**Background**

Sediment builds up in the intake basins of power stations and has to be mapped. A person in a boat is slow and often not allowed. Survey crews need a small floating robot that measures depth from the surface while an instrument on the bank tracks a survey prism on top of it.

**Goals**

- Sound the depth vertically below the prism. The prism has a standard 12 mm socket.
- Travel at 0.5 m/s in still water, move sideways and turn on the spot.
- Run four hours on one charge at a mean 18 W.
- Carry 0.5 kg of spare payload.
- Be lowered, checked and lifted on two bridles of 5 mm rope, with 250 N at any one attachment of a bridle, from above or along the tow.
- Keep that rope away from anything that turns.
- Stay afloat if the electronics space floods.
- Stand on a quay without resting on its instruments or drives.
- Let a fitter change a failed drive without cutting a cable.

**Constraints**

- Ten robots a year.
- Through a 700 x 550 mm hatch lying level; no more than 400 mm high with the prism on.
- At most 7 kg with payload, for one person to lift.
- Outdoors in sun and fresh water; enclosure to IP67.
- Unit cost aim: EUR 3,500. All tooling together: at most EUR 8,000.
- The maker is a small plastics and sheet-metal workshop. It can't pay for hardened production moulds, and two fitters do all the assembly.

The designer's answer:

**What has to float, and what may flood**

I start with weight. Lid 0.8 kg, hull and its frame 1.1, floats 0.7, brackets and stand 1.1, battery 0.6, electronics 0.65 and drives 0.8 come to about 5.8 kg, which the specification carries too. With payload that makes 6.3 kg.

A single sealed hull is the simplest layout. With a waterplane of about 0.06 m² it would draw some 100 mm, which puts any low lid joint under water, and it sinks when it floods. So the lift has to sit outside the electronics space. Two tubes 500 mm long and 93 mm across would give 3.4 litres each and fit the hatch, but one holed tube takes half the lift, all from one side. I choose four equal floats at the corners, 150 mm across and 144 high. Each displaces 4/3 × π × 75 × 75 × 72 = 1.70 litres, so four lift 6.8 kg, against 6.3 for the loaded robot with its hull full. So thin a margin has to be tested.

The float centres lie 448 mm apart lengthwise and 341 across. The hull between them is six-sided, its end faces at 45 degrees, so each float tucks in against a slanting face. Blocks 13 mm high set the float brackets below the hull's lugs, which lifts the hull and its joint further out of the water. I estimate the waterline at 138 mm above the feet, 27 below the gasket. Floats and hull together gain 1.3 N per millimetre, so the payload costs under 4 mm of that.

**Moving sideways without a shaft through the hull**

Two propellers astern can't push sideways. Four thrusters at 45 degrees give surge, sway and yaw, and any three of them still do if one is fouled. At 0.5 m/s, with about 0.07 m² under water and a drag coefficient near 1, drag is ½ × 1000 × 0.25 × 0.07 = 9 N. Four thrusters at about 5 N give 4 × 5 × cos 45° = 14 N. Ahead, sideways or turning, two of them run in reverse, where they push less, so this margin has to be tested.

A 5 N jet through a 64 mm duct needs about 3.1 W in the ideal case. At one third efficiency that is 9 W, or 0.04 N m at 2,400 rpm. The motor is rated at 0.06 N m and peaks at 0.075, so it drives the 62 mm propeller directly, without a gearbox. Its own two stainless bearings take the thrust.

A dry motor would need a rotating seal. I use flooded motors with potted windings instead, so only a still cable enters the hull. Each duct hangs on an aluminium stem with an O-ring against the floor and a cable gland inside. The tail guard's rings leave 4.4 mm gaps, less than the rope. Duct, nose, guard and propeller are printed in PA12: at 40 of each a year, with slots and struts in the duct, no mould pays.

**A joint that formed sheet can keep tight**

The tooling limit settles the shells. Two injection moulds for parts over 400 mm long would use up the budget, and hand laminating costs fitters' hours. I vacuum form lid and hull from ASA, which stands sunlight, in one 520 x 380 frame. That asks for 9 degrees of draft and generous radii, and it leaves uneven walls.

So no seal may depend on a groove in the sheet. The main joint is a flat sponge gasket, 3 mm thick, squeezed to 2. The 32 M4 screws stand 33 mm apart, and each closes about 725 mm² at 0.12 MPa, or 87 N. The rest of its preload runs through a stainless sleeve in the lid onto a standoff, so the plastic doesn't creep under it. Window, charging socket and switch plate use the same idea, with 1.5 mm gaskets squeezed to 1 against stop rings.

**Where the rope pulls**

Plastic lugs alone would creep under bolts and ropes. A 5 mm 5052 frame lies under the hull's flange, repeats its lugs and holds the standoffs. Aluminium bracket plates, 5 mm thick, carry the floats. Metal sleeves take bolt preload through lugs, blocks and float ears.

One bridle runs under two bent 316 straps at the bow, the other through two eye bolts at the stern. The tow acts about 37 mm above each eye's plate, so it gives 250 × 0.955 × 37 = 8.8 N m. The eye stands on a post with an 18 mm foot, which 5.8 kN of preload holds shut up to 14.7 N m. The bracket plates bend hard: in 4 mm 5052-H32 I estimate 173 MPa, and that sheet is guaranteed to 160 at most. So all four are 5 mm 6061-T6, which brings the bending stress to 173 × (4/5)² = 111 MPa against at least 240, still to be tested, and adds about 70 g with the longer bolts. The float, leg and bow lug bolts are 35, 40 and 45 mm long, to reach right through their lock nuts. The closed lid stiffens the frame. Open, the frame may yield somewhere between 130 and 175 N, so the robot may be hauled only when shut. The brief makes no such exception: the buyer has yet to be asked, and without a yes the frame must be thicker.

Four bent legs and two rails keep the ducts 32 mm off the quay.

**Power and leads**

A 12.8 V, 6 Ah lithium iron phosphate pack holds 77 Wh, and 77 / 18 = 4.3 hours. It sits low amidships on a bent tray, under a padded deck that carries sounder and radio. Current passes a 15 A fuse and the lid switch, so the switch cuts all four drives. Drivers hold each motor to 2.5 A. At the full 11 A the pack lasts little over half an hour; four hours hold only at the mean 18 W.

The heading sensor sits under the lid's bow, far from battery and motors. The long leads are tied to the deck or clipped under the lid, so that no slack length gets trapped on the gasket. The lid rises 100 mm before its plugs have to come out.

**Building it and getting back in**

Standoffs are clinched into frame, floor plates and tray first. Frame and gasket go on the hull, then stems, glands and transducer. Each motor is screwed to its nose and slides into its duct from ahead, the lead standing in an open slot. The lead goes up through the stem, the gland is tightened and a screw-terminal plug fitted. Tray, battery and deck follow, then brackets, floats and stand, and last the lid with its fittings.

To change a drive, the fitter opens the lid, takes off the plug, slackens the gland and undoes two screws from below. The stem stays sealed to the hull. The price is 32 lid screws each time.

**Check against the brief**

- Sounding below the prism: met when level; both lie on the hull's centre. They are about 220 mm apart, so 5 degrees of tilt shifts the transducer 19 mm, and the beam's foot by another 87 mm for each metre of depth. The tilt sensor has to correct both. The 11.95 mm spigot fits the prism's 12 mm socket.
- 0.5 m/s, sideways, turning: to be tested.
- Four hours at 18 W: 4.3 by calculation. The margin is thin for an ageing pack: four hours take 72 Wh, so below 94% of its capacity it misses. It needs a larger pack, whose weight and room have to be worked out; to be tested.
- 0.5 kg payload: missed. The buoyancy is there by calculation, but the model has no mount for it yet. Before release it needs a shelf with a strap inside the hull; its place clear of leads and glands, the trim, and its own weight, which comes off the 0.5 kg of lift left when flooded, have to be worked out.
- 250 N at any one attachment of a bridle: missed with the lid open, by estimate, which needs the buyer's consent or a thicker frame. The frame's stress with the lid shut has to be worked out first; then to be tested, lid shut, watching frame, straps and bracket plates.
- Rope kept from the propellers: guard gaps are below 5 mm; to be tested with slack rope.
- Afloat when flooded: by calculation 6.8 kg of lift against 6.3, before the shelf and the larger pack. That it floats with both and the payload, and how level, is to be tested.
- Standing on the quay: met, 32 mm clear.
- Drive change without cutting: met; with its plug off, the 4.5 mm lead draws out through the 6 mm gland.
- Hatch and height: met, 598 x 491 mm against 700 x 550, and 352 high against 400.
- 7 kg: by estimate about 6.3 with payload, before the shelf and the larger pack; to be confirmed on a scale with both in.
- IP67: to be tested.
- Sun and fresh water: not shown. ASA stands the sun; floats, blocks and printed parts need UV-stabilised grades, which aren't specified yet. The flooded motors and the joints between aluminium and stainless steel have to be tested in fresh water.
- Cost: not costed. Quotes are needed to compare with EUR 3,500 a robot and EUR 8,000 for all tooling. Formed shells, laser-cut blanks, printed thruster parts and one mould for all four floats serve it.

design.py (build123d, millimetres) builds the pieces and their assembly, and ends with product, the parts list, where each made piece names the folder of its shop programs. Part 1 of 3:

FILE: design.py
"""Floating survey robot: a sealed six-sided hull between four ball floats, with a survey prism above and an echo sounder below."""
import functools
import math

from build123d import *


ROOT2 = math.sqrt(2)
QUARTERS = [(-1, -1), (-1, 1), (1, -1), (1, 1)]
UP = (Align.CENTER, Align.CENTER, Align.MIN)
DOWN = (Align.CENTER, Align.CENTER, Align.MAX)
CLEAR = {2: 2.4, 3: 3.4, 4: 4.5, 5: 5.5, 6: 6.6}  # clearance holes, ISO 273 medium
GROOVE = {1.5: (2.1, 1.15), 2: (2.7, 1.5)}  # width and depth of an O-ring's face groove, by its cord
CHAMFER = 0.5

# Shells. A six-sided outline is: half width, distance to the 45 degree edges, corner radius.
WALL = 3  # formed ASA
FLANGE = (131, 171, 70)
FOOT = (104, 145, 32)
DRAFT = 9
EDGE_R = 12
FOOT_R = 3
LID_H = 97
HULL_H, HULL_WALL, SEAT_PLAY = 46, 3.4, 0.5  # drawn less deep than the lid, it stays thicker; its flange and seats are faced to the lid's wall
SCREW_INSET = 9
SCREWS_A_QUARTER = 8
FRAME_T, FRAME_W = 5, 19
SPACER_D, SPACER_L, SPACER_HOLE = 7.1, 10, 8  # M4 standoffs, clinched in the frame: the flange screws' nuts and the lid's stops
GASKET_T, GASKET_GAP = 3, SPACER_L - FRAME_T - WALL  # self-adhesive closed-cell EPDM sponge, which closes at 90 N a screw
GASKET_INSET = (0.5, 24)
LIMITER_D, LIMITER_L, LIMITER_HOLE, SPOT_FACE_D = 6, 2.5, 5.9, 8.5  # a sleeve in each hole of the lid's flange takes the screw's preload down to its standoff
CLINCH_HOLE = 4.2  # for M3 nuts and standoffs

# Float arms. Reach runs square to the 45 degree edge, from the hull's centre.
ARM_SHIFT = 38
LUG_REACH, LUG_W, LUG_R, LUG_BLEND = 200, 96, 10, 8
LUG_BOLT_REACH, LUG_BOLT_Y = 186, 32
BOW_EYE_X, BOW_LUG_W = -225, 26
RISER_L, RISER_W, RISER_H, RISER_R, RISER_HOLE, RISER_PITCH = 92, 25, 13, 8, 14, 17
PLATE_T, PLATE_W, PLATE_R = 5, 138, 6
PLATE_ROOT, PLATE_KNEE, PLATE_TIP = 170, 187, 228
FLOAT_BOLT_REACH, FLOAT_BOLT_Y = 208, 51
FLOAT_REACH, FLOAT_R, FLOAT_H, FLOAT_GAP = 279, 75, 144, 3
FLOAT_WALL = 2.5
EAR_W = PLATE_W - 2 * FLOAT_BOLT_Y  # an ear about each bolt, flush with the plate's side
EAR_T, EAR_EDGE_R, EAR_HOLE_R = 14, 6, 1.5  # hollow; the mould's faces stand five walls apart or more, round the bolt hole too
SLEEVE_D, SLEEVE_BORE, SLEEVE_HOLE = 10, 6.4, 10.4  # a metal sleeve takes each bolt's preload through lug, riser and ear
STRAP_T, STRAP_W, STRAP_L = 2, 18, 84
STRAP_ARCH_R, STRAP_BEND_R, STRAP_ANGLE, STRAP_FLAT = 20, 2, 60, 2.5
BIG_EYE_D, BIG_EYE_WIRE, BIG_EYE_SHANK, BIG_EYE_TURN = 34, 6, 55, 55
EYE_POST_H, EYE_POST_D, EYE_FOOT_D, EYE_FOOT_T, EYE_FOOT_H = 20, 12, 18, 2, 5
WASHER_T = 1.6  # ISO 7089, M6
SMALL_EYE_D, SMALL_EYE_WIRE, SMALL_EYE_SHANK = 21, 4.5, 17

# Stand
LEG_T, LEG_W, LEG_BEND_R, LEG_OFFSET = 5, 22, 7.5, 17
FOOT_REACH, FOOT_HOLE, FOOT_CORNER = 11, 8, 3
RAIL_T, RAIL_H, RAIL_Z = 4, 12, 56

# Heights over the floor
FLANGE_Z = 170
LID_TOP_Z = FLANGE_Z + LID_H
CEILING_Z = LID_TOP_Z - WALL
LUG_Z = FLANGE_Z - WALL - GASKET_GAP
FRAME_Z = LUG_Z - WALL - FRAME_T
PLATE_Z = FRAME_Z - RISER_H - PLATE_T
FLOAT_Z = PLATE_Z - EAR_T / 2
LEG_H = PLATE_Z - EAR_T
KEEL_Z = LUG_Z - WALL - HULL_H
FLOOR_Z = KEEL_Z + WALL

# Lid fittings. All but the vent seal on the flat crown, whatever its height and wall: the stub by an O-ring (bore, cord) in its own groove; window, socket and switch plate
# each by a flat gasket, whose squeeze is set by stop rings round the screws.
PANEL_SEAL_T, PANEL_SEAL_GAP = 1.5, 1  # self-adhesive closed-cell EPDM sponge, squeezed by a third at 0.12 MPa
PANEL_STOP, STUD_STOP = (2.2, 4), (5.2, 7)  # bore and outside of the stop rings, which the gaskets hold captive
PANEL_Z = LID_TOP_Z + PANEL_SEAL_GAP
STUB_FLANGE_D, STUB_FLANGE_T = 25, 6
STUB_FLATS, STUB_RING = 22, (15, 1.5)  # a spanner holds the flats while the nut is tightened
FIT_D, FIT_PITCH, FIT_L, FIT_PLAY = 12, 1.5, 16, 0.15  # the stub's M12 x 1.5 end
FIT_SHOULDER, FIT_RELIEF_D, FIT_RELIEF_W = 3.5, 9.8, 2.5
BACKING_D, BACKING_T = 70, 3
ANCHOR_X, ANCHOR_Y = 25, 8  # two posts in the backing plate carry the clips of the lid's leads
SPIGOT_D, SPIGOT_L = 11.95, 20  # 12 mm survey prism spigot
NECK_D, NECK_Z, NECK_W = 9, 13, 6
PRISM_TURN, PRISM_SOCKET_H, PRISM_PLATE_T, PRISM_GLASS_H, PRISM_KNOB_H = 170, 22, 5, 27, 13
PRISM_NEAR, PRISM_FAR = 15, 20
WINDOW_X, WINDOW_W, WINDOW_L, WINDOW_T = -75, 22, 31, 3
WINDOW_OPENING, WINDOW_PITCH, OPENING_R = (9, 17), (14, 23), 1.6
SOCKET_X, SOCKET_W, SOCKET_T, SOCKET_PITCH, SOCKET_HOLE = 71, 23, 2.5, 15, 12.4
RUBBER_SQUEEZE, BIG_SEAL_T = 0.2, 3  # solid sealing washers of vent and transducer
BIG_SEAL_GAP = BIG_SEAL_T * (1 - RUBBER_SQUEEZE)
SWITCH_X, SWITCH_OPENING, SWITCH_PLATE, SWITCH_PLATE_T, ROCKER_SWING = 105, (19.2, 13), (40, 18), 1, 20
SWITCH_BODY, SWITCH_CORNER_R = (19, 12.7), 0.2  # the standard 21 x 15 snap-in rocker has a square-cornered body, which the plate's cut-out clears
SWITCH_RELIEF, SWITCH_DEPTH = (21.5, 13.4), 15  # the lid is cut back, so that the switch's catches latch on the plate alone
STUD_X, STUD_L, STUD_FLANGE = 14.5, 10, (4.5, 0.8)  # two M3 studs, ISO 13918 PT, welded under the switch plate
COMPASS, COMPASS_X = (22, 16, 5), -125  # under the lid's bow, far from the battery and the motors
VENT_H, VENT_HOLE, VENT_FLANGE_D = 50, 12.2, 24  # on the far wall

# Thrusters. The axis is X, with the propeller at 0 and the motor ahead of it.
STEM_X, STEM_Y, THRUSTER_Z = 115, 30, 69
STEM_FLANGE_D, STEM_FLANGE_T, STEM_BORE = 48, 9, 10.5
LEAD_WAY, PYLON_SPIGOT_L = 6, 8.5  # the pylon's spigot centres the duct in the stem and lines its bore for the lead
STEM_NECK_D, STEM_NECK_L, STEM_HOLE, STEM_RING = 16, 8, 16.3, (31, 2)
GLAND_D, GLAND_PITCH, GLAND_THREAD_L, GLAND_H = 12, 1.5, 10.5, 22  # M12 x 1.5 cable gland
FLOOR_SCREW, FLOOR_THREAD_L, FLOOR_DRILL_L, M3_CORE = (10, 7.5), 6, 7, 2.5  # four blind holes inside the O-ring
STEM_SCREW_Y, PYLON_EAR = 21, (12, 52, 6)  # the duct's two screws lie outside the O-ring and are reached from below
DUCT_L, DUCT_BORE, DUCT_D = 36, 64, 74
POD_D, POD_BORE, POD_END, BULKHEAD_T, STRUT_T = 35, 30, -14, 3, 2.4
PYLON_X, PYLON_L, PYLON_W, PYLON_CHIN = -35, 40, 13, 12
PYLON_H = KEEL_Z - STEM_FLANGE_T - THRUSTER_Z
GUARD_R, GUARD_PITCH, GUARD_BAR, GUARD_T, SPOKES = 28, 5.6, 1.2, 3, 6  # the gaps are narrower than the rope
GUARD_SCREW_Y, GUARD_BOSS_D, GUARD_PILOT, DUCT_TAIL_T = 36, 7, 2.3, 1.6  # for 2.9 tapping screws
MOTOR_FACE, MOTOR_D, MOTOR_L, MOTOR_PCD, MOTOR_SHAFT, MOTOR_FLAT = -38, 28, 26, 19, 5, 2
NOSE_L, NOSE_PILOT = 18, (8.9, 0.8)  # the nose carries the motor, which its pilot centres
NOSE_SCREW_R, NOSE_SCREW_TURNS = 21.5, (-35, 35, 180)  # from the pylon; the bosses leave the way to the duct's two screws free
PROP_D, PROP_PITCH, HUB_D, HUB_L, BLADES = 62, 55, 15, 18, 3
BLADE_SECTIONS = [(5, 11, 2.6), (14, 17, 2.2), (23, 22, 1.7), (31.5, 17, 1.4)]  # radius, chord, thickness
LEAD_SLEEVE = (5.2, 5)  # the moulded sleeve in which the lead leaves the motor: across, long
PRINT_PLAY = 0.3
MAIN_D, POWER_D, LEAD_D, COAX_D, PULSE_D = 6.5, 4.5, 3.5, 3, 2  # sheathed cables: cores of 1.5, 0.5 and 0.14 mm2, a screened one and a thin pair
BEND = 3.3  # a cable's bend radius, in diameters

# Inside the hull
TRANSDUCER_D, TRANSDUCER_H, TRANSDUCER_STEM, TRANSDUCER_STEM_L = 50, 22, 16, 18
TRANSDUCER_Z = KEEL_Z - BIG_SEAL_GAP  # its sealing face
DOUBLER_T, DOUBLER_X, DOUBLER_Y, DOUBLER_TIP, DOUBLER_WINDOW = 2, (65, 150), 68, 27, (14, 76)
POST_X, POST_Y, POST_H, POST_HOLE = 75, 59, 25, 5  # M4 standoffs, clinched in the floor plates
TRAY_T, TRAY_X, TRAY_Y, TRAY_TIP, TRAY_R = 2, 168, 68.5, 10, 6
LIP_L, LIP_H, LIP_R, GLAND_ACCESS = 200, 12, 2.5, 32  # each gland and its stem's screws are reached through the tray
BATTERY_WINDOW, BOARD_WINDOW = (48, 96), (28, 68)
BATTERY = (72, 140, 36)
PILLAR_X, PILLAR_Y, PILLAR_H = 40, 45, 40
DECK, DECK_R, PAD = (92, 108), 6, (44, 90, 6)
BOARD, BOARD_R, BOARD_X, BOARD_HOLES, BOARD_HOLE, BOARD_LIFT = (50, 96, 1.6), 3, 75, (42, 88), 3.2, 8
DRIVER, DRIVER_X, DRIVER_Y, DRIVER_PORT = (32, 16, 9), 143, 9.5, 10
SOUNDER, SOUNDER_Y, SOUNDER_EARS = (54, 34, 16), -25, 64
RADIO, RADIO_Y, RADIO_EARS = (54, 26, 12), 29, 64
MODULE_PORT, MAST_H = 18, 50
PROBE_AT, BATTERY_LEAD = (-68, -76), (22, -61)
TIE_W, TIE_T, TIE_HEAD, TIE_SLOT = 2.5, 1, (4.5, 4.5, 3.5), (4, 2)  # cable ties and their slots in the deck
TIE_X, SIGNAL_Y = 32, 8.25  # the signal leads cross the deck between sounder and radio, a bow driver's supply along each edge
SUPPLY_Y = DECK[1] / 2 - POWER_D / 2
TONGUE_W, TONGUE_END, COAX_TIE_Y = 12, -70, -65  # a tongue of the deck holds the transducer's lead
SIGNAL_BUNDLE, STERN_BUNDLE, BOW_BUNDLE = (PULSE_D, PULSE_D, LEAD_D), (MAIN_D, POWER_D), (LEAD_D, LEAD_D)
CLIP_W, CLIP_T, CLIP_NECK = 10, 1.2, 5.75  # nylon P-clips, which grip the leads over a wrap of rubber tape; the neck runs from the screw to the bundle
LOOM_THIRD = (3.6, 3.5)  # where the voltmeter's lead nests against the switch's and the socket's
TRAY_Z = FLOOR_Z + POST_H
TRAY_TOP = TRAY_Z + TRAY_T
DECK_Z = TRAY_TOP + PILLAR_H
DECK_TOP = DECK_Z + TRAY_T
BOARD_Z = TRAY_TOP + BOARD_LIFT
BOARD_TOP = BOARD_Z + BOARD[2]
ANCHOR_Z = CEILING_Z - POST_H
LOOM_Z = ANCHOR_Z - CLIP_T - sum(STERN_BUNDLE) / 2
LOOM_X, LOOM_Y, LOOM_SAG, LOOM_TIE_Z = -2, -49, 3, 205  # the far corner of the slack loop in the lid's loom, and its last tie

# Keyed sockets with their plugs: length, width, height; then each board's sockets: kind, x, y, turn
PLUGS = {"XT30": (10.2, 5.2, 20), "VH2": (7.9, 8.5, 16), "XH2": (7.4, 5.8, 10), "XH3": (9.9, 5.8, 10), "XH4": (12.4, 5.8, 10), "MC3": (12.8, 7.3, 16)}
PINS = {"XT30": (2, 5, 2.7), "VH2": (2, 3.96, 1.7), "XH2": (2, 2.5, 1), "XH3": (3, 2.5, 0.95), "XH4": (4, 2.5, 0.95)}  # count, pitch, hole
POWER_SOCKETS = {
    "J1": ("XT30", -12, -35, 0),  # battery
    "J2": ("XT30", -12, -3, 0),  # main switch
    "J3": ("VH2", 18, -28, 0),  # J3 to J6: thruster drivers
    "J4": ("VH2", 18, -12, 0),
    "J5": ("VH2", 18, 12, 0),
    "J6": ("VH2", 18, 28, 0),
    "J7": ("VH2", 6, -41, 0),  # charging socket
    "J8": ("XH2", 11, 42, 0),  # voltmeter
    "J9": ("XH3", -9, 41, 0),  # controller
}
CONTROL_SOCKETS = {  # along the two sides: the ends are left free for the USB plug and the clock's cell
    "J1": ("XH3", 19, 33, 90),  # power board
    "J2": ("XH2", -19, -10, 90),  # J2 to J5: thruster drivers
    "J3": ("XH2", -19, 10, 90),
    "J4": ("XH2", 19, -34, 90),
    "J5": ("XH2", 19, 21, 90),
    "J6": ("XH4", 19, -21, 90),  # echo sounder
    "J7": ("XH4", -19, 28, 90),  # radio
    "J8": ("XH4", 19, 8, 90),  # compass: amidships, so that its slack lead can't reach the gasket
    "J9": ("XH2", -19, -32, 90),  # leak probe
}


# ---------------------------------------------------------------- outlines and places
def hexagon(size, inset=0.0, z=0.0):
    """The hull's six-sided outline, moved in by inset."""
    half, slant, radius = (v - inset for v in size)
    tip = slant * ROOT2
    with BuildSketch(Plane.XY.offset(z)) as outline:
        Polygon((-tip, 0), (half - tip, -half), (tip - half, -half), (tip, 0), (tip - half, half), (half - tip, half), align=None)
        fillet(outline.vertices(), radius)
    return outline.sketch


def arm(sx, sy, reach=0.0, across=0.0, z=0.0):
    """A place on a float arm, X pointing outward; across counts toward the hull's long side."""
    t = ARM_SHIFT - across
    return Location((sx * (reach + t) / ROOT2, sy * (reach - t) / ROOT2, z), (0, 0, math.degrees(math.atan2(sy, sx))))


def spot(place):
    return place.position.X, place.position.Y


def flange_holes():
    """The flange screws, evenly spaced all round, one on each tip."""
    half, slant, radius = (v - SCREW_INSET for v in FLANGE)
    tip = (slant - radius) * ROOT2
    side = tip - (half - radius)
    lean = radius / ROOT2
    with BuildLine() as quarter:
        Line((0, half), (side, half))
        RadiusArc((side, half), (side + lean, half - radius + lean), radius)
        Line((side + lean, half - radius + lean), (tip + lean, lean))
        RadiusArc((tip + lean, lean), (tip + radius, 0), radius)
    run = sorted((quarter.wire() @ (k / SCREWS_A_QUARTER) for k in range(SCREWS_A_QUARTER + 1)), key=lambda p: p.X)
    half_turn = [(round(p.X, 2), round(p.Y, 2)) for p in run] + [(round(p.X, 2), -round(p.Y, 2)) for p in run[-2:0:-1]]
    return half_turn + [(-x, -y) for x, y in half_turn]


def corners(x, y):
    return [(sx * x, sy * y) for sx, sy in QUARTERS]


FLANGE_HOLES = flange_holes()
RISER_POCKETS = [(0, k * RISER_PITCH) for k in (-1, 0, 1)]
LUG_HOLES = [spot(arm(*q, LUG_BOLT_REACH, s * LUG_BOLT_Y)) for q in QUARTERS for s in (-1, 1)]
EYE_HOLES = [(BOW_EYE_X, 0), *(spot(arm(1, sy, LUG_BOLT_REACH)) for sy in (-1, 1))]
LEG_X, LEG_Y = spot(arm(1, 1, FLOAT_BOLT_REACH, FLOAT_BOLT_Y))
WINDOW_HOLES = corners(WINDOW_PITCH[0] / 2, WINDOW_PITCH[1] / 2)
SOCKET_HOLES = corners(SOCKET_PITCH / 2, SOCKET_PITCH / 2)
STUD_HOLES = [(-STUD_X, 0), (STUD_X, 0)]
ANCHOR_HOLES = [(-ANCHOR_X, -ANCHOR_Y), (ANCHOR_X, ANCHOR_Y)]
BOARD_SPOTS = corners(BOARD_HOLES[0] / 2, BOARD_HOLES[1] / 2)
STANDOFF_HOLES = [(s * BOARD_X + x, y) for s in (-1, 1) for x, y in BOARD_SPOTS]
MODULE_HOLES = [(s * pitch / 2, y) for pitch, y in ((SOUNDER_EARS, SOUNDER_Y), (RADIO_EARS, RADIO_Y)) for s in (-1, 1)]
MOTOR_HOLES = corners(MOTOR_PCD / 2 / ROOT2, MOTOR_PCD / 2 / ROOT2)
VENT_PLACE = Location((0, FOOT[0] - VENT_H * math.tan(math.radians(DRAFT)), VENT_H), (DRAFT - 90, 0, 0))


def stem_turn(sx, sy):
    """A thruster's heading: along the end face, its nose toward the hull's tip."""
    return math.degrees(math.atan2(sy, -sx))


def stem_place(sx, sy, z=0.0):
    return Location((sx * STEM_X, sy * STEM_Y, z), (0, 0, stem_turn(sx, sy)))


def floor_screw_holes(sx, sy):
    return [spot(stem_place(sx, sy) * Pos(x, y)) for x, y in corners(*FLOOR_SCREW)]


def groove_size(ring):
    """Inner radius, outer radius and depth of the groove for an O-ring."""
    bore, cord = ring
    width, depth = GROOVE[cord]
    return bore / 2, bore / 2 + width, depth


def ring_groove(ring):
    inner, outer, _ = groove_size(ring)
    with BuildSketch() as groove:
        Circle(outer)
        Circle(inner, mode=Mode.SUBTRACT)
    return groove.sketch


@functools.cache
def lugged_outline():
    """The lower flange with its four arm lugs and the bow lug."""
    flange = hexagon(FLANGE)
    with BuildSketch() as outline:
        add(flange)
        with Locations(*(arm(*q, LUG_REACH) for q in QUARTERS)):
            RectangleRounded(LUG_W, LUG_W, LUG_R, align=(Align.MAX, Align.CENTER))
        with Locations((BOW_EYE_X + BOW_LUG_W, 0)):
            SlotCenterToCenter(2 * BOW_LUG_W, BOW_LUG_W)
        rim = flange.face().outer_wire()
        plain = [v.center() for v in flange.vertices()]
        roots = [v for v in outline.vertices() if rim.distance_to(v) < 1e-4 and all((v.center() - p).length > 1e-3 for p in plain)]
        fillet(roots, LUG_BLEND)
    return outline.sketch


@functools.cache
def tub(height, inset, plate=(520, 380)):
    """A drafted six-sided boss on a plate as large as the forming frame: a shell's outside, or with inset its inside."""
    lean = math.radians(DRAFT)
    with BuildPart() as solid:
        extrude(hexagon(FOOT, inset / math.cos(lean) - inset * math.tan(lean), -inset), amount=height, taper=DRAFT)
        fillet(solid.edges().group_by(Axis.Z)[-1], EDGE_R - inset)
        with BuildSketch(Plane.XY.offset(-inset)):
            Rectangle(*plate)
        extrude(amount=-EDGE_R)
        base = solid.faces().filter_by(Plane.XY).sort_by(Axis.Z)[1]
        fillet(base.inner_wires()[0].edges(), FOOT_R + inset)
    return solid.part


def lid_openings():
    with BuildSketch() as openings:
        Circle(FIT_D / 2 + FIT_PLAY)
        with Locations((WINDOW_X, 0)):
            RectangleRounded(*WINDOW_OPENING, OPENING_R)
        with Locations((SOCKET_X, 0)):
            Circle(SOCKET_HOLE / 2)
        with Locations((SWITCH_X, 0)):
            RectangleRounded(*SWITCH_RELIEF, OPENING_R)
    return openings.sketch


def hull_openings():
    with BuildSketch() as openings:
        Circle(TRANSDUCER_STEM / 2 + FIT_PLAY)
        with Locations(*corners(STEM_X, STEM_Y)):
            Circle(STEM_HOLE / 2)
    return openings.sketch


LID_SMALL_HOLES = [(WINDOW_X + x, y) for x, y in WINDOW_HOLES] + [(SOCKET_X + x, y) for x, y in SOCKET_HOLES]
LID_STUD_HOLES = [(SWITCH_X + x, y) for x, y in STUD_HOLES]
KEEL_HOLES = [hole for q in QUARTERS for hole in floor_screw_holes(*q)]
KEEL_SEATS = [(0, 0, TRANSDUCER_D + 2 * SEAT_PLAY), *((x, y, STEM_FLANGE_D + 2 * SEAT_PLAY) for x, y in corners(STEM_X, STEM_Y))]
GUARD_HOLES = [(-GUARD_SCREW_Y, 0), (GUARD_SCREW_Y, 0)]
NOSE_HOLES = [spot(Rot(0, 0, turn) * Pos(NOSE_SCREW_R, 0)) for turn in NOSE_SCREW_TURNS]
NOSE_PLACE = Location((MOTOR_FACE - BULKHEAD_T, 0, 0), (0, -90, 0))
PYLON_HOLES = [(0, -STEM_SCREW_Y), (0, STEM_SCREW_Y)]


# ---------------------------------------------------------------- hull
def make_lid():
    with BuildPart() as lid:
        add(tub(LID_H, 0))
        add(tub(LID_H, WALL), mode=Mode.SUBTRACT)
        extrude(hexagon(FLANGE, z=-2 * WALL), amount=LID_H + 4 * WALL, mode=Mode.INTERSECT)
        with Locations(*FLANGE_HOLES):
            CounterBoreHole(LIMITER_HOLE / 2, SPOT_FACE_D / 2, WALL - LIMITER_L, 2 * WALL)
        with BuildSketch(Plane.XY.offset(LID_H)):
            add(lid_openings())
            for holes, diameter in ((LID_SMALL_HOLES, CLEAR[2]), (LID_STUD_HOLES, CLEAR[3])):
                with Locations(*holes):
                    Circle(diameter / 2)
        extrude(amount=-2 * WALL, mode=Mode.SUBTRACT)
        with Locations(VENT_PLACE):
            Hole(VENT_HOLE / 2, 2 * WALL)
    return lid.part


def make_hull():
    """Built keel up, as it is formed."""
    with BuildPart() as hull:
        add(tub(HULL_H, WALL - HULL_WALL))
        add(tub(HULL_H, WALL), mode=Mode.SUBTRACT)
        extrude(lugged_outline(), amount=HULL_H + WALL, both=True, mode=Mode.INTERSECT)
        with BuildSketch():  # the frame's seat
            add(hexagon(FLANGE, -LUG_W))
            add(hexagon(FLANGE, FRAME_W + SEAT_PLAY), mode=Mode.SUBTRACT)
        extrude(amount=2 * WALL, mode=Mode.SUBTRACT)
        for x, y, diameter in KEEL_SEATS:
            with Locations((x, y, HULL_H)):
                Cylinder(diameter / 2, WALL, align=UP, mode=Mode.SUBTRACT)
        for holes, diameter in ((FLANGE_HOLES, SPACER_HOLE), (LUG_HOLES + EYE_HOLES, SLEEVE_HOLE)):
            with Locations(*holes):
                Hole(diameter / 2, 2 * WALL)
        with BuildSketch(Plane.XY.offset(HULL_H)):
            add(hull_openings())
            with Locations(*KEEL_HOLES):
                Circle(CLEAR[3] / 2)
        extrude(amount=-2 * WALL, mode=Mode.SUBTRACT)
    return hull.part


def make_flange_frame():
    """Backs the lower flange, carries the gasket spacers and takes the loads of floats and ropes."""
    with BuildPart() as frame:
        with BuildSketch():
            add(lugged_outline())
            add(hexagon(FLANGE, FRAME_W), mode=Mode.SUBTRACT)
        extrude(amount=FRAME_T)
        for holes, diameter in ((FLANGE_HOLES, SPACER_D), (LUG_HOLES, CLEAR[6]), (EYE_HOLES, CLEAR[5])):
            with Locations(*holes):
                Hole(diameter / 2)
    return frame.part


def make_gasket():
    with BuildPart() as gasket:
        with BuildSketch():
            add(hexagon(FLANGE, GASKET_INSET[0]))
            add(hexagon(FLANGE, GASKET_INSET[1]), mode=Mode.SUBTRACT)
            with Locations(*FLANGE_HOLES):
                Circle(SPACER_HOLE / 2, mode=Mode.SUBTRACT)
        extrude(amount=GASKET_T)
    return gasket.part


def make_floor_plate():
    """Backs one end of the floor for two thrusters, sets their headings and carries two tray posts."""
    root, tip = DOUBLER_X
    knee = tip + DOUBLER_TIP - DOUBLER_Y
    with BuildPart() as plate:
        with BuildSketch() as outline:
            Polygon((root, -DOUBLER_Y), (knee, -DOUBLER_Y), (tip, -DOUBLER_TIP), (tip, DOUBLER_TIP), (knee, DOUBLER_Y), (root, DOUBLER_Y), align=None)
            fillet(outline.vertices(), TRAY_R)
            with Locations((root + DOUBLER_WINDOW[0], 0)):
                RectangleRounded(*DOUBLER_WINDOW, TRAY_R, mode=Mode.SUBTRACT)
        extrude(amount=DOUBLER_T)
        for sy in (-1, 1):
            for holes, diameter in (([(STEM_X, sy * STEM_Y)], STEM_HOLE), (floor_screw_holes(1, sy), CLEAR[3]), ([(POST_X, sy * POST_Y)], SPACER_D)):
                with Locations(*holes):
                    Hole(diameter / 2)
    return plate.part


# ---------------------------------------------------------------- floats, rope straps and stand
FLOAT_HOLES = [(FLOAT_BOLT_REACH - FLOAT_REACH, s * FLOAT_BOLT_Y) for s in (-1, 1)]


def float_body(inset):
    """The ball with its two ears, about the ball's centre: the outside, or with inset the room in it."""
    with BuildPart() as body:
        with BuildSketch():
            for x, y in FLOAT_HOLES:
                SlotCenterPoint(((x - EAR_W / 2) / 2, y), (x, y), EAR_W - 2 * inset)
        extrude(amount=EAR_T / 2 - inset, both=True)
        levels = body.edges().group_by(Axis.Z)
        fillet(levels[0] + levels[-1], EAR_EDGE_R - inset)
        with BuildSketch(Plane.XZ):
            Ellipse(FLOAT_R - inset, FLOAT_H / 2 - inset)
            split(bisect_by=Plane.YZ)
        revolve(axis=Axis.Z)
        if inset:
            fillet(body.edges(Select.NEW), inset)
        with Locations(*FLOAT_HOLES):
            Hole(SLEEVE_HOLE / 2 + inset)
        if not inset:
            fillet(body.edges(Select.LAST).filter_by(GeomType.CIRCLE), EAR_HOLE_R)
    return body.part


def make_float_shell():
    """One closed skin without a seam; it lines the bolt holes too."""
    with BuildPart() as shell:
        add(float_body(0))
        add(float_body(FLOAT_WALL), mode=Mode.SUBTRACT)
    return shell.part


def make_bracket_plate():
    """About the middle between its lug bolts."""
    root, knee, tip = (v - LUG_BOLT_REACH for v in (PLATE_ROOT, PLATE_KNEE, PLATE_TIP))
    with BuildPart() as plate:
        with BuildSketch() as outline:
            Polygon((root, -LUG_W / 2), (knee, -PLATE_W / 2), (tip, -PLATE_W / 2), (tip, PLATE_W / 2), (knee, PLATE_W / 2), (root, LUG_W / 2), align=None)
            with Locations((FLOAT_REACH - LUG_BOLT_REACH, 0)):
                Circle(FLOAT_R + FLOAT_GAP, mode=Mode.SUBTRACT)
            fillet(outline.vertices(), PLATE_R)
        extrude(amount=PLATE_T)
        with Locations(*((x, s * y) for x, y in ((0, LUG_BOLT_Y), (FLOAT_BOLT_REACH - LUG_BOLT_REACH, FLOAT_BOLT_Y)) for s in (-1, 1))):
            Hole(CLEAR[6] / 2)
    return plate.part


def make_riser():
    """Sets the bracket plate below the lug; the middle hole takes the nut of a lifting eye, the two beside it save weight."""
    with BuildPart() as riser:
        with BuildSketch():
            RectangleRounded(RISER_W, RISER_L, RISER_R)
        extrude(amount=RISER_H)
        with Locations(*RISER_POCKETS):
            Hole(RISER_HOLE / 2)
        with Locations((0, -LUG_BOLT_Y), (0, LUG_BOLT_Y)):
            Hole(SLEEVE_HOLE / 2)
    return riser.part


def eye_post_profile():
    """Radius and height, from the top down to the foot."""
    r, foot = EYE_POST_D / 2, EYE_FOOT_D / 2
    return [(r, EYE_POST_H), (r, EYE_FOOT_H), (foot, EYE_FOOT_T), (foot, 0)]


def make_rope_eye_post():
    """The eye bolt's preload holds its collar and this wide foot shut, so that the rope's side pull doesn't bend the thread."""
    with BuildPart() as post:
        with BuildSketch(Plane.XZ):
            Polygon((0, 0), (0, EYE_POST_H), *eye_post_profile(), align=None)
        revolve(axis=Axis.Z)
        Hole(SLEEVE_BORE / 2)
    return post.part


def strap_path():
    """Half the span and the height of the strap's middle line, at the end of the foot, its bend, the flat and the arch."""
    a = math.radians(STRAP_ANGLE)
    arch, bend = STRAP_ARCH_R + STRAP_T / 2, STRAP_BEND_R + STRAP_T / 2
    foot = ((arch + bend) * math.sin(a) + STRAP_FLAT * math.cos(a), STRAP_T / 2)
    knee = (foot[0] - bend * math.sin(a), foot[1] + bend * (1 - math.cos(a)))
    shoulder = (arch * math.sin(a), knee[1] + STRAP_FLAT * math.sin(a))
    return foot, knee, shoulder, (0, shoulder[1] + arch * (1 - math.cos(a)))


def make_rope_strap():
    foot, knee, shoulder, crown = strap_path()
    left = lambda p: (-p[0], p[1])
    with BuildPart() as strap:
        with BuildSketch(Plane.XZ):
            with BuildLine():
                Line((STRAP_L / 2, foot[1]), foot)
                TangentArc(foot, knee, tangent=(-1, 0))
                Line(knee, shoulder)
                ThreePointArc(shoulder, crown, left(shoulder))
                Line(left(shoulder), left(knee))
                TangentArc(left(foot), left(knee), tangent=(1, 0))
                Line(left(foot), (-STRAP_L / 2, foot[1]))
                offset(amount=STRAP_T / 2)
            make_face()
        extrude(amount=STRAP_W, both=True)
        with BuildSketch():
            RectangleRounded(STRAP_L, STRAP_W, STRAP_T)
        extrude(amount=STRAP_ARCH_R, mode=Mode.INTERSECT)
        with Locations((-LUG_BOLT_Y, 0), (LUG_BOLT_Y, 0)):
            Hole(CLEAR[6] / 2)
    return strap.part


LEG_BEND_X = LEG_BEND_R - LEG_OFFSET


def leg_tab():
    """The leg's upper tab, rounded to pass the ball; about its bolt."""
    with BuildSketch() as tab:
        with BuildLine():
            Polyline((0, LEG_W / 2), (LEG_BEND_X, LEG_W / 2), (LEG_BEND_X, -LEG_W / 2), (0, -LEG_W / 2))
            ThreePointArc((0, -LEG_W / 2), (LEG_W / 2, 0), (0, LEG_W / 2))
        make_face()
    return tab.sketch


def leg_foot():
    with BuildSketch() as foot:
        with Locations((LEG_BEND_X, 0)):
            Rectangle(FOOT_REACH - LEG_BEND_X, LEG_W, align=(Align.MIN, Align.CENTER))
        fillet(foot.vertices().group_by(Axis.X)[-1], FOOT_CORNER)
    return foot.sketch


def make_leg():
    """A channel of flat bar, open toward +X, with its bolt and the foot's hole on the Z axis."""
    with BuildPart() as leg:
        with BuildSketch(Plane.XZ):
            with Locations((-LEG_OFFSET - LEG_T, 0)):
                RectangleRounded(LEG_H, LEG_H, LEG_BEND_R + LEG_T, align=(Align.MIN, Align.MIN))
            with Locations((-LEG_OFFSET, LEG_T)):
                RectangleRounded(LEG_H, LEG_H - 2 * LEG_T, LEG_BEND_R, align=(Align.MIN, Align.MIN), mode=Mode.SUBTRACT)
            with Locations((LEG_BEND_X, 0)):
                Rectangle(2 * LEG_H, LEG_H, align=(Align.MIN, Align.MIN), mode=Mode.SUBTRACT)
        extrude(amount=LEG_W / 2, both=True)
        extrude(leg_foot(), amount=LEG_T, dir=(0, 0, 1))
        with BuildSketch(Plane.XY.offset(LEG_H)):
            add(leg_tab())
        extrude(amount=-LEG_T)
        Hole(FOOT_HOLE / 2, 2 * LEG_T)
        with Locations((0, 0, LEG_H)):
            Hole(CLEAR[6] / 2, 2 * LEG_T)
        with Locations(Plane.YZ.offset(-LEG_OFFSET).location * Pos(0, RAIL_Z)):
            Hole(CLEAR[4] / 2, 2 * LEG_T)
    return leg.part


def make_rail():
    with BuildPart() as rail:
        with BuildSketch():
            RectangleRounded(2 * LEG_X + LEG_W, RAIL_H, RAIL_T)
        extrude(amount=RAIL_T)
        with Locations((-LEG_X, 0), (LEG_X, 0)):
            Hole(CLEAR[4] / 2)
    return rail.part


# ---------------------------------------------------------------- hull fittings and thrusters
def make_prism_stub():
    """Built thread up, with its sealing face on z = 0; the prism's thumb screw bears in the neck."""
    rim, r, neck = STUB_FLANGE_D / 2, SPIGOT_D / 2, NECK_D / 2
    shank, relief, start = FIT_D / 2, FIT_RELIEF_D / 2, FIT_SHOULDER + FIT_RELIEF_W
    end = -STUB_FLANGE_T - SPIGOT_L
    with BuildPart() as stub:
        with BuildSketch(Plane.XZ):
            Polygon((0, end), (r - 1, end), (r, end + 1), (r, -NECK_Z - NECK_W), (neck, -NECK_Z - NECK_W), (neck, -NECK_Z), (r, -NECK_Z), (r, -STUB_FLANGE_T),
                    (rim - CHAMFER, -STUB_FLANGE_T), (rim, CHAMFER - STUB_FLANGE_T), (rim, 0), (shank, 0), (shank, FIT_SHOULDER), (relief, FIT_SHOULDER),
                    (relief, start), (shank, start), (shank, FIT_L - 1), (shank - 1, FIT_L), (0, FIT_L), align=None)
        revolve(axis=Axis.Z)
        Box(2 * STUB_FLANGE_D, STUB_FLATS, -4 * end, mode=Mode.INTERSECT)
        extrude(ring_groove(STUB_RING), amount=groove_size(STUB_RING)[2], dir=(0, 0, -1), mode=Mode.SUBTRACT)
    return stub.part


def make_backing_plate():
    """Bonded under the lid, it spreads a knock on the prism and takes the pull of the lid's leads."""
    with BuildPart() as plate:
        Cylinder(BACKING_D / 2, BACKING_T, align=UP)
        Hole(FIT_D / 2 + FIT_PLAY)
        with Locations(*ANCHOR_HOLES):
            Hole(SPACER_D / 2)
    return plate.part


def make_thruster_stem():
    """Its sealing face, on z = 0, is screwed hard to the floor from inside; a gland in its neck seals the motor's lead."""
    rim, neck = STEM_FLANGE_D / 2, STEM_NECK_D / 2
    with BuildPart() as stem:
        with BuildSketch(Plane.XZ):
            Polygon((0, -STEM_FLANGE_T), (rim, -STEM_FLANGE_T), (rim, -CHAMFER), (rim - CHAMFER, 0),
                    (neck, 0), (neck, STEM_NECK_L - CHAMFER), (neck - CHAMFER, STEM_NECK_L), (0, STEM_NECK_L), align=None)
        revolve(axis=Axis.Z)
        with Locations((0, 0, STEM_NECK_L)):
            CounterBoreHole(STEM_BORE / 2, GLAND_D / 2, GLAND_THREAD_L)
        extrude(ring_groove(STEM_RING), amount=groove_size(STEM_RING)[2], dir=(0, 0, -1), mode=Mode.SUBTRACT)
        with Locations(*corners(*FLOOR_SCREW)):
            CounterBoreHole(M3_CORE / 2, 3 / 2, FLOOR_THREAD_L, FLOOR_DRILL_L)
        with Locations(*PYLON_HOLES):
            Hole(3 / 2)
    return stem.part


def guard_rings(count):
    """The outermost rings of a guard."""
    with BuildSketch() as rings:
        for k in range(count):
            Circle(GUARD_R - k * GUARD_PITCH + GUARD_BAR / 2)
            Circle(GUARD_R - k * GUARD_PITCH - GUARD_BAR / 2, mode=Mode.SUBTRACT)
    return rings.sketch


SPOKE_TURNS = [90 + 360 * k / SPOKES for k in range(SPOKES)]


@functools.cache
def pylon():
    """The faired upright between pod and stem."""
    front, lead_edge = MOTOR_FACE - BULKHEAD_T, PYLON_X - PYLON_L / 2
    with BuildPart() as upright:
        with BuildSketch(Plane.XZ):
            Polygon((front, 0), (POD_END, 0), (POD_END, PYLON_H), (lead_edge, PYLON_H), (lead_edge, PYLON_H - PYLON_CHIN), (front, POD_D / 2 + 1), align=None)
        extrude(amount=PYLON_W, both=True)
        with BuildSketch():
            with Locations((PYLON_X, 0)):
                SlotOverall(PYLON_L, PYLON_W)
        extrude(amount=PYLON_H, mode=Mode.INTERSECT)
    return upright.part


def nose_ears():
    with BuildSketch() as ears:
        for x, y in NOSE_HOLES:
            SlotCenterPoint((0.75 * x, 0.75 * y), (x, y), GUARD_BOSS_D)
    return ears.sketch


def make_duct():
    """Nozzle, intake guard, motor pod, struts and pylon in one print. Pod and pylon are open ahead, where the motor goes in with its lead standing straight."""
    front, bore, rim = MOTOR_FACE - BULKHEAD_T, DUCT_BORE / 2, DUCT_D / 2
    lip, tail = -DUCT_L / 2, DUCT_L / 2
    with BuildPart() as duct:
        add(pylon())
        with BuildSketch(Plane.XY.offset(PYLON_H)):  # ears, with a web under each
            with Locations((PYLON_X, 0)):
                SlotOverall(PYLON_EAR[1], PYLON_EAR[0], rotation=90)
        extrude(amount=-PYLON_EAR[2])
        with BuildSketch(Plane.YZ.offset(PYLON_X)):
            web, under = STEM_SCREW_Y - 4.5, PYLON_H - PYLON_EAR[2]
            Polygon((0, under - web), (web, under), (-web, under), align=None)
        extrude(amount=PYLON_EAR[0] / 3, both=True)
        for turn in SPOKE_TURNS:  # struts
            with BuildSketch(Plane.XY.rotated((turn, 0, 0))):
                Polygon((POD_END - 16, POD_BORE / 2), (POD_END - 1, POD_BORE / 2), (lip + 9, bore + 2), (lip + 2, bore + 3), align=None)
            extrude(amount=STRUT_T / 2, both=True)
        with BuildSketch():  # nozzle and pod
            with BuildLine():
                throat = Line((-6, bore), (tail, bore))
                inlet = TangentArc(throat @ 0, (lip + 1, bore + 2), tangent=(-1, 0))
                nose = TangentArc(inlet @ 1, (lip + 2, rim), tangent=inlet % 1)
                ThreePointArc(nose @ 1, (0, rim - 1), (tail, bore + DUCT_TAIL_T))
                Line((tail, bore + DUCT_TAIL_T), throat @ 1)
            make_face()
            with Locations((front, 0)):
                Rectangle(POD_END - front, POD_D / 2, align=(Align.MIN, Align.MIN))
        revolve(axis=Axis.X)
        with BuildSketch(Plane.YZ.offset(lip)):  # intake guard
            add(guard_rings(2))
        extrude(amount=GUARD_T)
        with Locations(*(Plane.YZ.offset(tail).location * Pos(*hole) for hole in GUARD_HOLES)):  # bosses for the tail guard
            Cylinder(GUARD_BOSS_D / 2, DUCT_L / 3, align=DOWN)
            with Locations((0, 0, -DUCT_L / 3)):
                Cone(GUARD_BAR / 2, GUARD_BOSS_D / 2, DUCT_L / 3, align=DOWN)
            Hole(GUARD_PILOT / 2, DUCT_L / 4)
        with BuildSketch(Plane(NOSE_PLACE)):  # bosses for the nose
            add(nose_ears())
        extrude(amount=-DUCT_L / 3)
        with Locations(*(NOSE_PLACE * Pos(*hole) for hole in NOSE_HOLES)):
            Hole(GUARD_PILOT / 2, DUCT_L / 4)
        with Locations(NOSE_PLACE):
            CounterSinkHole(POD_BORE / 2, POD_BORE / 2 + CHAMFER, DUCT_L, 90)
        with Locations((PYLON_X, 0, PYLON_H)):  # spigot
            Cylinder((STEM_BORE - PRINT_PLAY) / 2, PYLON_SPIGOT_L, align=UP)
        chamfer(duct.edges().group_by(Axis.Z)[-1], CHAMFER)
        with BuildSketch():  # the lead's slot, through pod, pylon and spigot
            SlotCenterPoint((PYLON_X - PYLON_L / 2, 0), (PYLON_X, 0), LEAD_WAY)
        extrude(amount=PYLON_H + PYLON_SPIGOT_L, mode=Mode.SUBTRACT)
        with Locations(*((PYLON_X + x, y, PYLON_H) for x, y in PYLON_HOLES)):
            Hole(CLEAR[3] / 2, PYLON_EAR[2])
    return duct.part


def make_guard():
    """Lies on the duct's tail at z = 0; the ends of its spokes centre it in the bore."""
    bore, pilot = DUCT_BORE / 2, (DUCT_BORE - PRINT_PLAY) / 2
    with BuildPart() as guard:
        with BuildSketch():
            Circle(bore + DUCT_TAIL_T)
            with Locations(*GUARD_HOLES):
                Circle(GUARD_BOSS_D / 2 + CHAMFER)
                Circle(CLEAR[3] / 2, mode=Mode.SUBTRACT)
            Circle(bore - CHAMFER, mode=Mode.SUBTRACT)
            add(guard_rings(5))
        extrude(amount=GUARD_T)
        for turn in SPOKE_TURNS:
            with BuildSketch(Plane.XZ.rotated((0, 0, turn))):
                Polygon((0, 0), (GUARD_R, 0), (pilot - 1, -2), (pilot, -1), (pilot, GUARD_T), (0, GUARD_T), align=None)
            extrude(amount=DUCT_TAIL_T / 2, both=True)
    return guard.part


def make_nose():
    """Stands on Z. The motor is screwed to its spigot, which is the pod's bulkhead; its fin shuts the pylon's slot ahead of the lead."""
    spigot, (pilot, pilot_l) = (POD_BORE - PRINT_PLAY) / 2, NOSE_PILOT
    with BuildPart() as nose:
        add(NOSE_PLACE.inverse() * pylon())
        with Locations((0, 0, -BULKHEAD_T)):
            Box(PYLON_H - CHAMFER, LEAD_WAY - 2 * PRINT_PLAY, PYLON_L, align=(Align.MIN, Align.CENTER, Align.MIN), mode=Mode.INTERSECT)
        with BuildSketch(Plane.YZ):
            with BuildLine():
                Polyline((0, NOSE_L), (0, -BULKHEAD_T), (spigot - CHAMFER, -BULKHEAD_T), (spigot, CHAMFER - BULKHEAD_T), (spigot, 0), (POD_D / 2, 0), (POD_D / 2, NOSE_L - POD_D / 2))
                RadiusArc((POD_D / 2, NOSE_L - POD_D / 2), (0, NOSE_L), -POD_D / 2)
            make_face()
        revolve(axis=Axis.Z)
        with Locations((0, 0, -BULKHEAD_T)):
            Cylinder(pilot / 2, pilot_l, align=DOWN)
        chamfer(nose.edges().group_by(Axis.Z)[0], PRINT_PLAY)
        with BuildSketch():  # ears
            add(nose_ears())
            with Locations(*NOSE_HOLES):
                Circle(CLEAR[3] / 2, mode=Mode.SUBTRACT)
        extrude(amount=GUARD_T)
        with Locations(*((x, y, NOSE_L) for x, y in MOTOR_HOLES)):
            CounterBoreHole(CLEAR[3] / 2, 3.2, NOSE_L - BULKHEAD_T)
    return nose.part


def propeller(hand):
    """Stands on Z, its hub against the motor's bell; hand is 1 for right and -1 for left."""
    with BuildPart() as blade:
        for radius, chord, thickness in BLADE_SECTIONS:
            with BuildSketch(Plane((radius, 0, HUB_L * 2 / 3), x_dir=(0, 1, 0), z_dir=(1, 0, 0))):
                SlotOverall(chord, thickness, rotation=hand * math.degrees(math.atan(PROP_PITCH / (2 * math.pi * radius))))
        loft()
        Cylinder(PROP_D / 2, 2 * HUB_L, align=UP, mode=Mode.INTERSECT)
    with BuildPart() as screw:
        with BuildSketch(Plane.XZ):
            Polygon((0, 0), (MOTOR_D / 2 - 1, 0), (MOTOR_D / 2 - 1, 1.5), (HUB_D / 2, 5), (HUB_D / 2, HUB_L), (0, HUB_L), align=None)
        revolve(axis=Axis.Z)
        with PolarLocations(0, BLADES):
            add(blade.part)
        with BuildSketch():  # keyed to the flat of the shaft
            Circle((MOTOR_SHAFT + PRINT_PLAY) / 2)
            with Locations((MOTOR_FLAT + PRINT_PLAY / 2, 0)):
                Rectangle(MOTOR_SHAFT, MOTOR_SHAFT, align=(Align.MIN, Align.CENTER), mode=Mode.SUBTRACT)
        extrude(amount=HUB_L, mode=Mode.SUBTRACT)
        Cone(MOTOR_SHAFT / 2 + CHAMFER, MOTOR_SHAFT / 2 - 1, 1 + CHAMFER, align=UP, mode=Mode.SUBTRACT)
    return screw.part


def make_right_propeller():
    return propeller(1)


def make_left_propeller():
    with BuildPart() as screw:
        add(mirror(propeller(1), Plane.XZ, mode=Mode.PRIVATE))
    return screw.part


# ---------------------------------------------------------------- lid fittings
def panel(size, radius, thickness, holes=(), opening=None):
    """A small rounded plate with M2 holes and an opening."""
    with BuildPart() as plate:
        with BuildSketch():
            RectangleRounded(*size, radius)
            if opening:
                add(opening, mode=Mode.SUBTRACT)
            if holes:
                with Locations(*holes):
                    Circle(CLEAR[2] / 2, mode=Mode.SUBTRACT)
        extrude(amount=thickness)
    return plate.part


def make_window():
    return panel((WINDOW_W, WINDOW_L), 2, WINDOW_T, WINDOW_HOLES)


def make_switch_plate():
    return panel(SWITCH_PLATE, 1, SWITCH_PLATE_T, opening=RectangleRounded(*SWITCH_OPENING, SWITCH_CORNER_R))


def panel_seal(size, holes, opening):
    """A flat gasket as large as its fitting, with a hole for a stop ring at each screw."""
    with BuildPart() as seal:
        with BuildSketch():
            RectangleRounded(*size, 2)
            add(opening, mode=Mode.SUBTRACT)
            with Locations(*holes):
                Circle(PANEL_STOP[1] / 2, mode=Mode.SUBTRACT)
        extrude(amount=PANEL_SEAL_T)
    return seal.part


def make_window_seal():
    """The dark frame behind the pane."""
    return panel_seal((WINDOW_W, WINDOW_L), WINDOW_HOLES, RectangleRounded(*WINDOW_OPENING, OPENING_R))


def make_socket_seal():
    return panel_seal((SOCKET_W, SOCKET_W), SOCKET_HOLES, Circle(SOCKET_HOLE / 2))


def make_switch_seal():
    """One unbroken band round the switch and both studs."""
    with BuildPart() as seal:
        with BuildSketch():
            RectangleRounded(*SWITCH_PLATE, 1)
        extrude(amount=PANEL_SEAL_T)
        with BuildSketch():
            RectangleRounded(*SWITCH_RELIEF, OPENING_R)
            SlotCenterToCenter(2 * STUD_X, STUD_STOP[1])
        extrude(amount=PANEL_SEAL_T, mode=Mode.SUBTRACT)
    return seal.part


# ---------------------------------------------------------------- tray
def tray_flat():
    """The tray between its two lips."""
    knee = TRAY_X + TRAY_TIP - TRAY_Y
    with BuildSketch() as flat:
        Polygon((TRAY_X, -TRAY_TIP), (TRAY_X, TRAY_TIP), (knee, TRAY_Y), (-knee, TRAY_Y), (-TRAY_X, TRAY_TIP), (-TRAY_X, -TRAY_TIP), (-knee, -TRAY_Y), (knee, -TRAY_Y), align=None)
        fillet(flat.vertices(), TRAY_R)
        RectangleRounded(*BATTERY_WINDOW, TRAY_R, mode=Mode.SUBTRACT)  # over the transducer's nut
        with Locations((-BOARD_X, 0), (BOARD_X, 0)):
            RectangleRounded(*BOARD_WINDOW, TRAY_R, mode=Mode.SUBTRACT)
        for holes, diameter in ((corners(POST_X, POST_Y), POST_HOLE), (corners(PILLAR_X, PILLAR_Y), CLEAR[3]), (STANDOFF_HOLES, CLINCH_HOLE), (corners(STEM_X, STEM_Y), GLAND_ACCESS)):
            with Locations(*holes):
                Circle(diameter / 2, mode=Mode.SUBTRACT)
    return flat.sketch


def make_tray():
    """Its lips stiffen it and stop the battery's ends."""
    outer = LIP_R + TRAY_T
    with BuildPart() as tray:
        with BuildSketch(Plane.YZ):
            with BuildLine():
                Line((TRAY_Y, 0), (TRAY_Y, TRAY_T))
                TangentArc((TRAY_Y, TRAY_T), (TRAY_Y + LIP_R, outer), tangent=(1, 0))
                Polyline((TRAY_Y + LIP_R, outer), (TRAY_Y + LIP_R, LIP_H), (TRAY_Y + outer, LIP_H), (TRAY_Y + outer, outer))
                TangentArc((TRAY_Y, 0), (TRAY_Y + outer, outer), tangent=(1, 0))
            make_face()
        extrude(amount=LIP_L / 2, both=True)
        mirror(about=Plane.XZ)
        extrude(tray_flat(), amount=TRAY_T, dir=(0, 0, 1))
    return tray.part


# The deck's ties: each bundle runs along its place's X.
SIGNAL_TIES = [Pos(s * TIE_X, SIGNAL_Y) for s in (-1, 1)]
SUPPLY_TIES = [Location((sx * TIE_X, sy * SUPPLY_Y, 0), (0, 0, 90 - 90 * sy)) for sx, sy in QUARTERS]
COAX_TIE = Location((0, COAX_TIE_Y, 0), (0, 0, 90))

def make_deck():
    """Clamps the battery through its pad, and carries sounder, radio and the leads that run fore and aft. A supply lead's ties go round its edge."""
    with BuildPart() as deck:
        with BuildSketch() as outline:
            RectangleRounded(*DECK, DECK_R)
            Rectangle(TONGUE_W, -TONGUE_END, align=(Align.CENTER, Align.MAX))
            fillet(outline.vertices().filter_by_position(Axis.X, -TONGUE_W, TONGUE_W), TRAY_T)
            for ties, width, sides in ((SIGNAL_TIES, sum(SIGNAL_BUNDLE), (-1, 1)), (SUPPLY_TIES, POWER_D, (-1,)), ([COAX_TIE], COAX_D, (-1, 1))):
                with Locations(*(tie * Pos(0, s * (width + TIE_SLOT[1]) / 2) for tie in ties for s in sides)):
                    RectangleRounded(*TIE_SLOT, CHAMFER, mode=Mode.SUBTRACT)
        extrude(amount=TRAY_T)
        for holes, diameter in ((corners(PILLAR_X, PILLAR_Y), CLEAR[3]), (MODULE_HOLES, CLINCH_HOLE)):
            with Locations(*holes):
                Hole(diameter / 2)
    return deck.part


def make_battery_pad():
    return panel(PAD[:2], DECK_R, PAD[2])


def pin_places(kind):
    count, pitch, _ = PINS[kind]
    return [Pos((k - (count - 1) / 2) * pitch, 0) for k in range(count)]


def bare_board(sockets):
    with BuildPart() as board:
        with BuildSketch():
            RectangleRounded(*BOARD[:2], BOARD_R)
        extrude(amount=BOARD[2])
        with Locations(*BOARD_SPOTS):
            Hole(BOARD_HOLE / 2)
        for kind, x, y, turn in sockets.values():
            with Locations(*(Location((x, y, 0), (0, 0, turn)) * pin for pin in pin_places(kind))):
                Hole(PINS[kind][2] / 2)
    return board.part


def make_power_board():
    return bare_board(POWER_SOCKETS)


def make_controller_board():
    return bare_board(CONTROL_SOCKETS)


# ---------------------------------------------------------------- standard parts
def turned(*profile):
    """A solid of revolution about Z through (radius, height) points."""
    with BuildPart() as solid:
        with BuildSketch(Plane.XZ):
            Polygon(*profile, align=None)
        revolve(axis=Axis.Z)
    return solid.part


def screw(d, length, head, height, key, rim=None, tip=None):
    """A screw with a socket or a cross recess (key 0); rim: the height of a domed head's edge."""
    tip = tip or (0.38 * d, 0.12 * d)
    with BuildPart() as part:
        with BuildSketch(Plane.XZ):
            with BuildLine():
                Polyline((0, height), (0, -length), (tip[0], -length), (d / 2, tip[1] - length), (d / 2, 0), (head / 2, 0), (head / 2, rim or 0.9 * height))
                if rim:
                    RadiusArc((head / 2, rim), (0.24 * head, height), -0.55 * head)
                else:
                    Line((head / 2, 0.9 * height), (0.45 * head, height))
                Line((0.24 * head if rim else 0.45 * head, height), (0, height))
            make_face()
        revolve(axis=Axis.Z)
        with BuildSketch(Plane.XY.offset(height)):
            if key:
                RegularPolygon(key / 2, 6, major_radius=False)
            else:
                Rectangle(0.44 * head, 0.12 * head)
                Rectangle(0.12 * head, 0.44 * head)
        extrude(amount=-0.55 * height, mode=Mode.SUBTRACT)
    return part.part


def nut(d, flats, height, collar=0.0):
    """A hexagon nut; collar: the height of a nylon insert."""
    with BuildPart() as part:
        with BuildSketch():
            RegularPolygon(flats / 2, 6, major_radius=False)
        extrude(amount=height)
        edge = 0.06 * flats
        add(turned((0, 0), (0.49 * flats, 0), (0.59 * flats, edge), (0.59 * flats, height - edge), (0.49 * flats, height), (0, height)), mode=Mode.INTERSECT)
        if collar:
            with Locations((0, 0, height)):
                Cone(0.47 * flats, 0.4 * flats, collar, align=UP)
        Hole(d / 2)
    return part.part


def ring(bore, outside, height, z=0.0):
    return turned((bore / 2, z), (outside / 2, z), (outside / 2, z + height), (bore / 2, z + height))


def clinch_nut(d, body, height):
    return turned((d / 2, -0.9), (CLINCH_HOLE / 2, -0.9), (CLINCH_HOLE / 2, 0), (body / 2, 0), (body / 2, height), (d / 2, height))


def eye_bolt(d, shank, outside, wire, collar):
    """The ring lies in the XZ plane, over a collar that stands on z = 0."""
    with BuildPart() as part:
        with Locations(Location((0, 0, outside / 2 + 0.5), (90, 0, 0))):
            Torus((outside - wire) / 2, wire / 2, rotation=(0, 0, 90))
        add(turned((0, -shank), (0.4 * d, -shank), (d / 2, 0.1 * d - shank), (d / 2, 0), (collar / 2, 0), (collar / 2, 1.5), (0.3 * wire, 0.8 * wire), (0, 0.8 * wire)))
    return part.part


def make_pillar():
    with BuildPart() as part:
        with BuildSketch():
            RegularPolygon(5.5 / 2, 6, major_radius=False, rotation=30)
        extrude(amount=PILLAR_H)
        with Locations((0, 0, 0), (0, 0, PILLAR_H)):
            Cylinder(1.5, 20, mode=Mode.SUBTRACT)
    return part.part


def make_cable_gland():
    """Its thread points to -Z."""
    with BuildPart() as part:
        with BuildSketch():
            RegularPolygon(15 / 2, 6, major_radius=False)
        extrude(amount=3.5)
        add(turned((0, -8), (GLAND_D / 2, -8), (GLAND_D / 2, 5.5), (8.4, 5.5), (8.4, 16), (7.9, 17.2), (6, GLAND_H), (0, GLAND_H)))
        Hole(LEAD_WAY / 2)
    return part.part


def o_ring(size):
    bore, cord = size
    with BuildPart() as part:
        Torus((bore + cord) / 2, cord / 2)
    return part.part


def seated(size):
    """An O-ring's place in its groove under z = 0; it is squeezed as much above as below."""
    return Pos(0, 0, -groove_size(size)[2] / 2)


def make_weld_stud():
    """Its welded face on z = 0."""
    flange, height = STUD_FLANGE
    return turned((0, -STUD_L), (1.1, -STUD_L), (1.5, 0.4 - STUD_L), (1.5, -height), (flange / 2, -height), (flange / 2, 0), (0, 0))


def band(rounds, grow):
    """The outline of a band drawn tight round circles (x, y, radius), given anticlockwise."""
    pairs = list(zip(rounds, rounds[1:] + rounds[:1]))
    turns = [math.atan2(b[1] - a[1], b[0] - a[0]) - math.acos((a[2] - b[2]) / math.dist(a[:2], b[:2])) for a, b in pairs]
    runs = [[(x + (r + grow) * math.cos(t), y + (r + grow) * math.sin(t)) for x, y, r in pair] for pair, t in zip(pairs, turns)]
    with BuildSketch() as outline:
        with BuildLine():
            for (start, end), (onward, _) in zip(runs, runs[1:] + runs[:1]):
                straight = Line(start, end)
                if math.dist(end, onward) > 1e-6:
                    TangentArc(end, onward, tangent=straight % 1)
        make_face()
    return outline.sketch


def cable_tie(*rounds):
    """Drawn tight round circles (y, z, radius) of a bundle along X; its head stands on the last of them."""
    y, z, r = rounds[-1]
    with BuildPart() as part:
        with BuildSketch(Plane.YZ):
            add(band(rounds, TIE_T))
            add(band(rounds, 0), mode=Mode.SUBTRACT)
        extrude(amount=TIE_W / 2, both=True)
        with Locations((0, y, z + r + TIE_T / 2)):
            Box(*TIE_HEAD, align=UP)
    return part.part


def deck_tie(*bundle):
    """Round cables that lie side by side on the deck, at z = 0, and round the strip of deck under them."""
    half = sum(bundle) / 2
    outer = [(half - bundle[-1] / 2, bundle[-1] / 2, bundle[-1] / 2), (bundle[0] / 2 - half, bundle[0] / 2, bundle[0] / 2)][:len(bundle)]
    return cable_tie(*outer[1:], (-half, -TRAY_T, 0), (half, -TRAY_T, 0), outer[0])


def p_clip(bore):
    """Its two tabs hang under z = 0, about their screw; the bundle runs along X, toward -Y of it."""
    centre = (-CLIP_NECK - bore / 2, -CLIP_T - bore / 2)
    with BuildPart() as part:
        with BuildSketch(Plane.YZ):
            with Locations((centre[0], 0)):
                Rectangle(CLIP_W / 2 - centre[0], 2 * CLIP_T, align=(Align.MIN, Align.MAX))
            with Locations(centre):
                Circle(bore / 2 + CLIP_T)
                Circle(bore / 2, mode=Mode.SUBTRACT)
        extrude(amount=CLIP_W / 2, both=True)
        Hole(CLEAR[4] / 2)
    return part.part


# ---------------------------------------------------------------- bought units
def make_motor_stator():
    """Mounting face on z = 0: base, potted winding, bearing tube and the lead's sleeve."""
    with BuildPart() as part:
        add(turned((4.6, 0), (MOTOR_D / 2, 0), (MOTOR_D / 2, 7), (11, 7), (11, MOTOR_L - 3.1), (2.53, MOTOR_L - 3.1), (2.53, 3), (4.6, 3)))
        with Locations(*MOTOR_HOLES):
            Cylinder(1.5, 5.5, align=UP, mode=Mode.SUBTRACT)
        with Locations(Location((1 - MOTOR_D / 2, 0, PYLON_X - MOTOR_FACE), (0, -90, 0))):
            Cylinder(LEAD_SLEEVE[0] / 2, LEAD_SLEEVE[1] + 1, align=UP)
    return part.part


def make_motor_rotor():
    """Magnet bell and shaft, with a flat and an M4 end."""
    r, hub = MOTOR_SHAFT / 2, MOTOR_L + HUB_L - 1
    with BuildPart() as part:
        add(turned((0, 1.5), (4, 1.5), (4, 2.95), (r, 2.95), (r, MOTOR_L - 3), (11.4, MOTOR_L - 3), (11.4, 7.5), (MOTOR_D / 2, 7.5), (MOTOR_D / 2, MOTOR_L),
                   (r, MOTOR_L), (r, hub), (2, hub), (2, hub + 7), (1.5, hub + 7.5), (0, hub + 7.5)))
        with Locations((MOTOR_FLAT, 0, MOTOR_L)):
            Box(r, MOTOR_SHAFT, HUB_L - 1, align=(Align.MIN, Align.CENTER, Align.MIN), mode=Mode.SUBTRACT)
    return part.part


def prism_section(near, far, z):
    """A triangle with its points cut off, one of them toward +X."""
    with BuildSketch(Plane.XY.offset(z)) as section:
        RegularPolygon(near, 3, major_radius=False)
        RegularPolygon(far, 3, major_radius=False, rotation=60, mode=Mode.INTERSECT)
    return section.sketch


GLASS_Z = PRISM_SOCKET_H + PRISM_PLATE_T
KNOB_Z = GLASS_Z + PRISM_GLASS_H + PRISM_PLATE_T
THUMB_Z = NECK_Z + NECK_W / 2 - STUB_FLANGE_T


def make_prism_body():
    """Socket, the two bumper plates and the knob of an all-round prism."""
    with BuildPart() as part:
        add(turned((6, 0), (12, 0), (12, PRISM_SOCKET_H), (2, PRISM_SOCKET_H), (2, KNOB_Z), (7, KNOB_Z), (7, KNOB_Z + PRISM_KNOB_H - 2), (5, KNOB_Z + PRISM_KNOB_H),
                   (0, KNOB_Z + PRISM_KNOB_H), (0, SPIGOT_L + 1), (6, SPIGOT_L + 1)))
        extrude(prism_section(PRISM_FAR + 2, PRISM_NEAR + 2, PRISM_SOCKET_H), amount=PRISM_PLATE_T)
        extrude(prism_section(PRISM_NEAR + 2, PRISM_FAR + 2, KNOB_Z - PRISM_PLATE_T), amount=PRISM_PLATE_T)
        with BuildSketch(Plane.YZ):
            with Locations((0, THUMB_Z)):
                Circle(2)
        extrude(amount=13, mode=Mode.SUBTRACT)
    return part.part
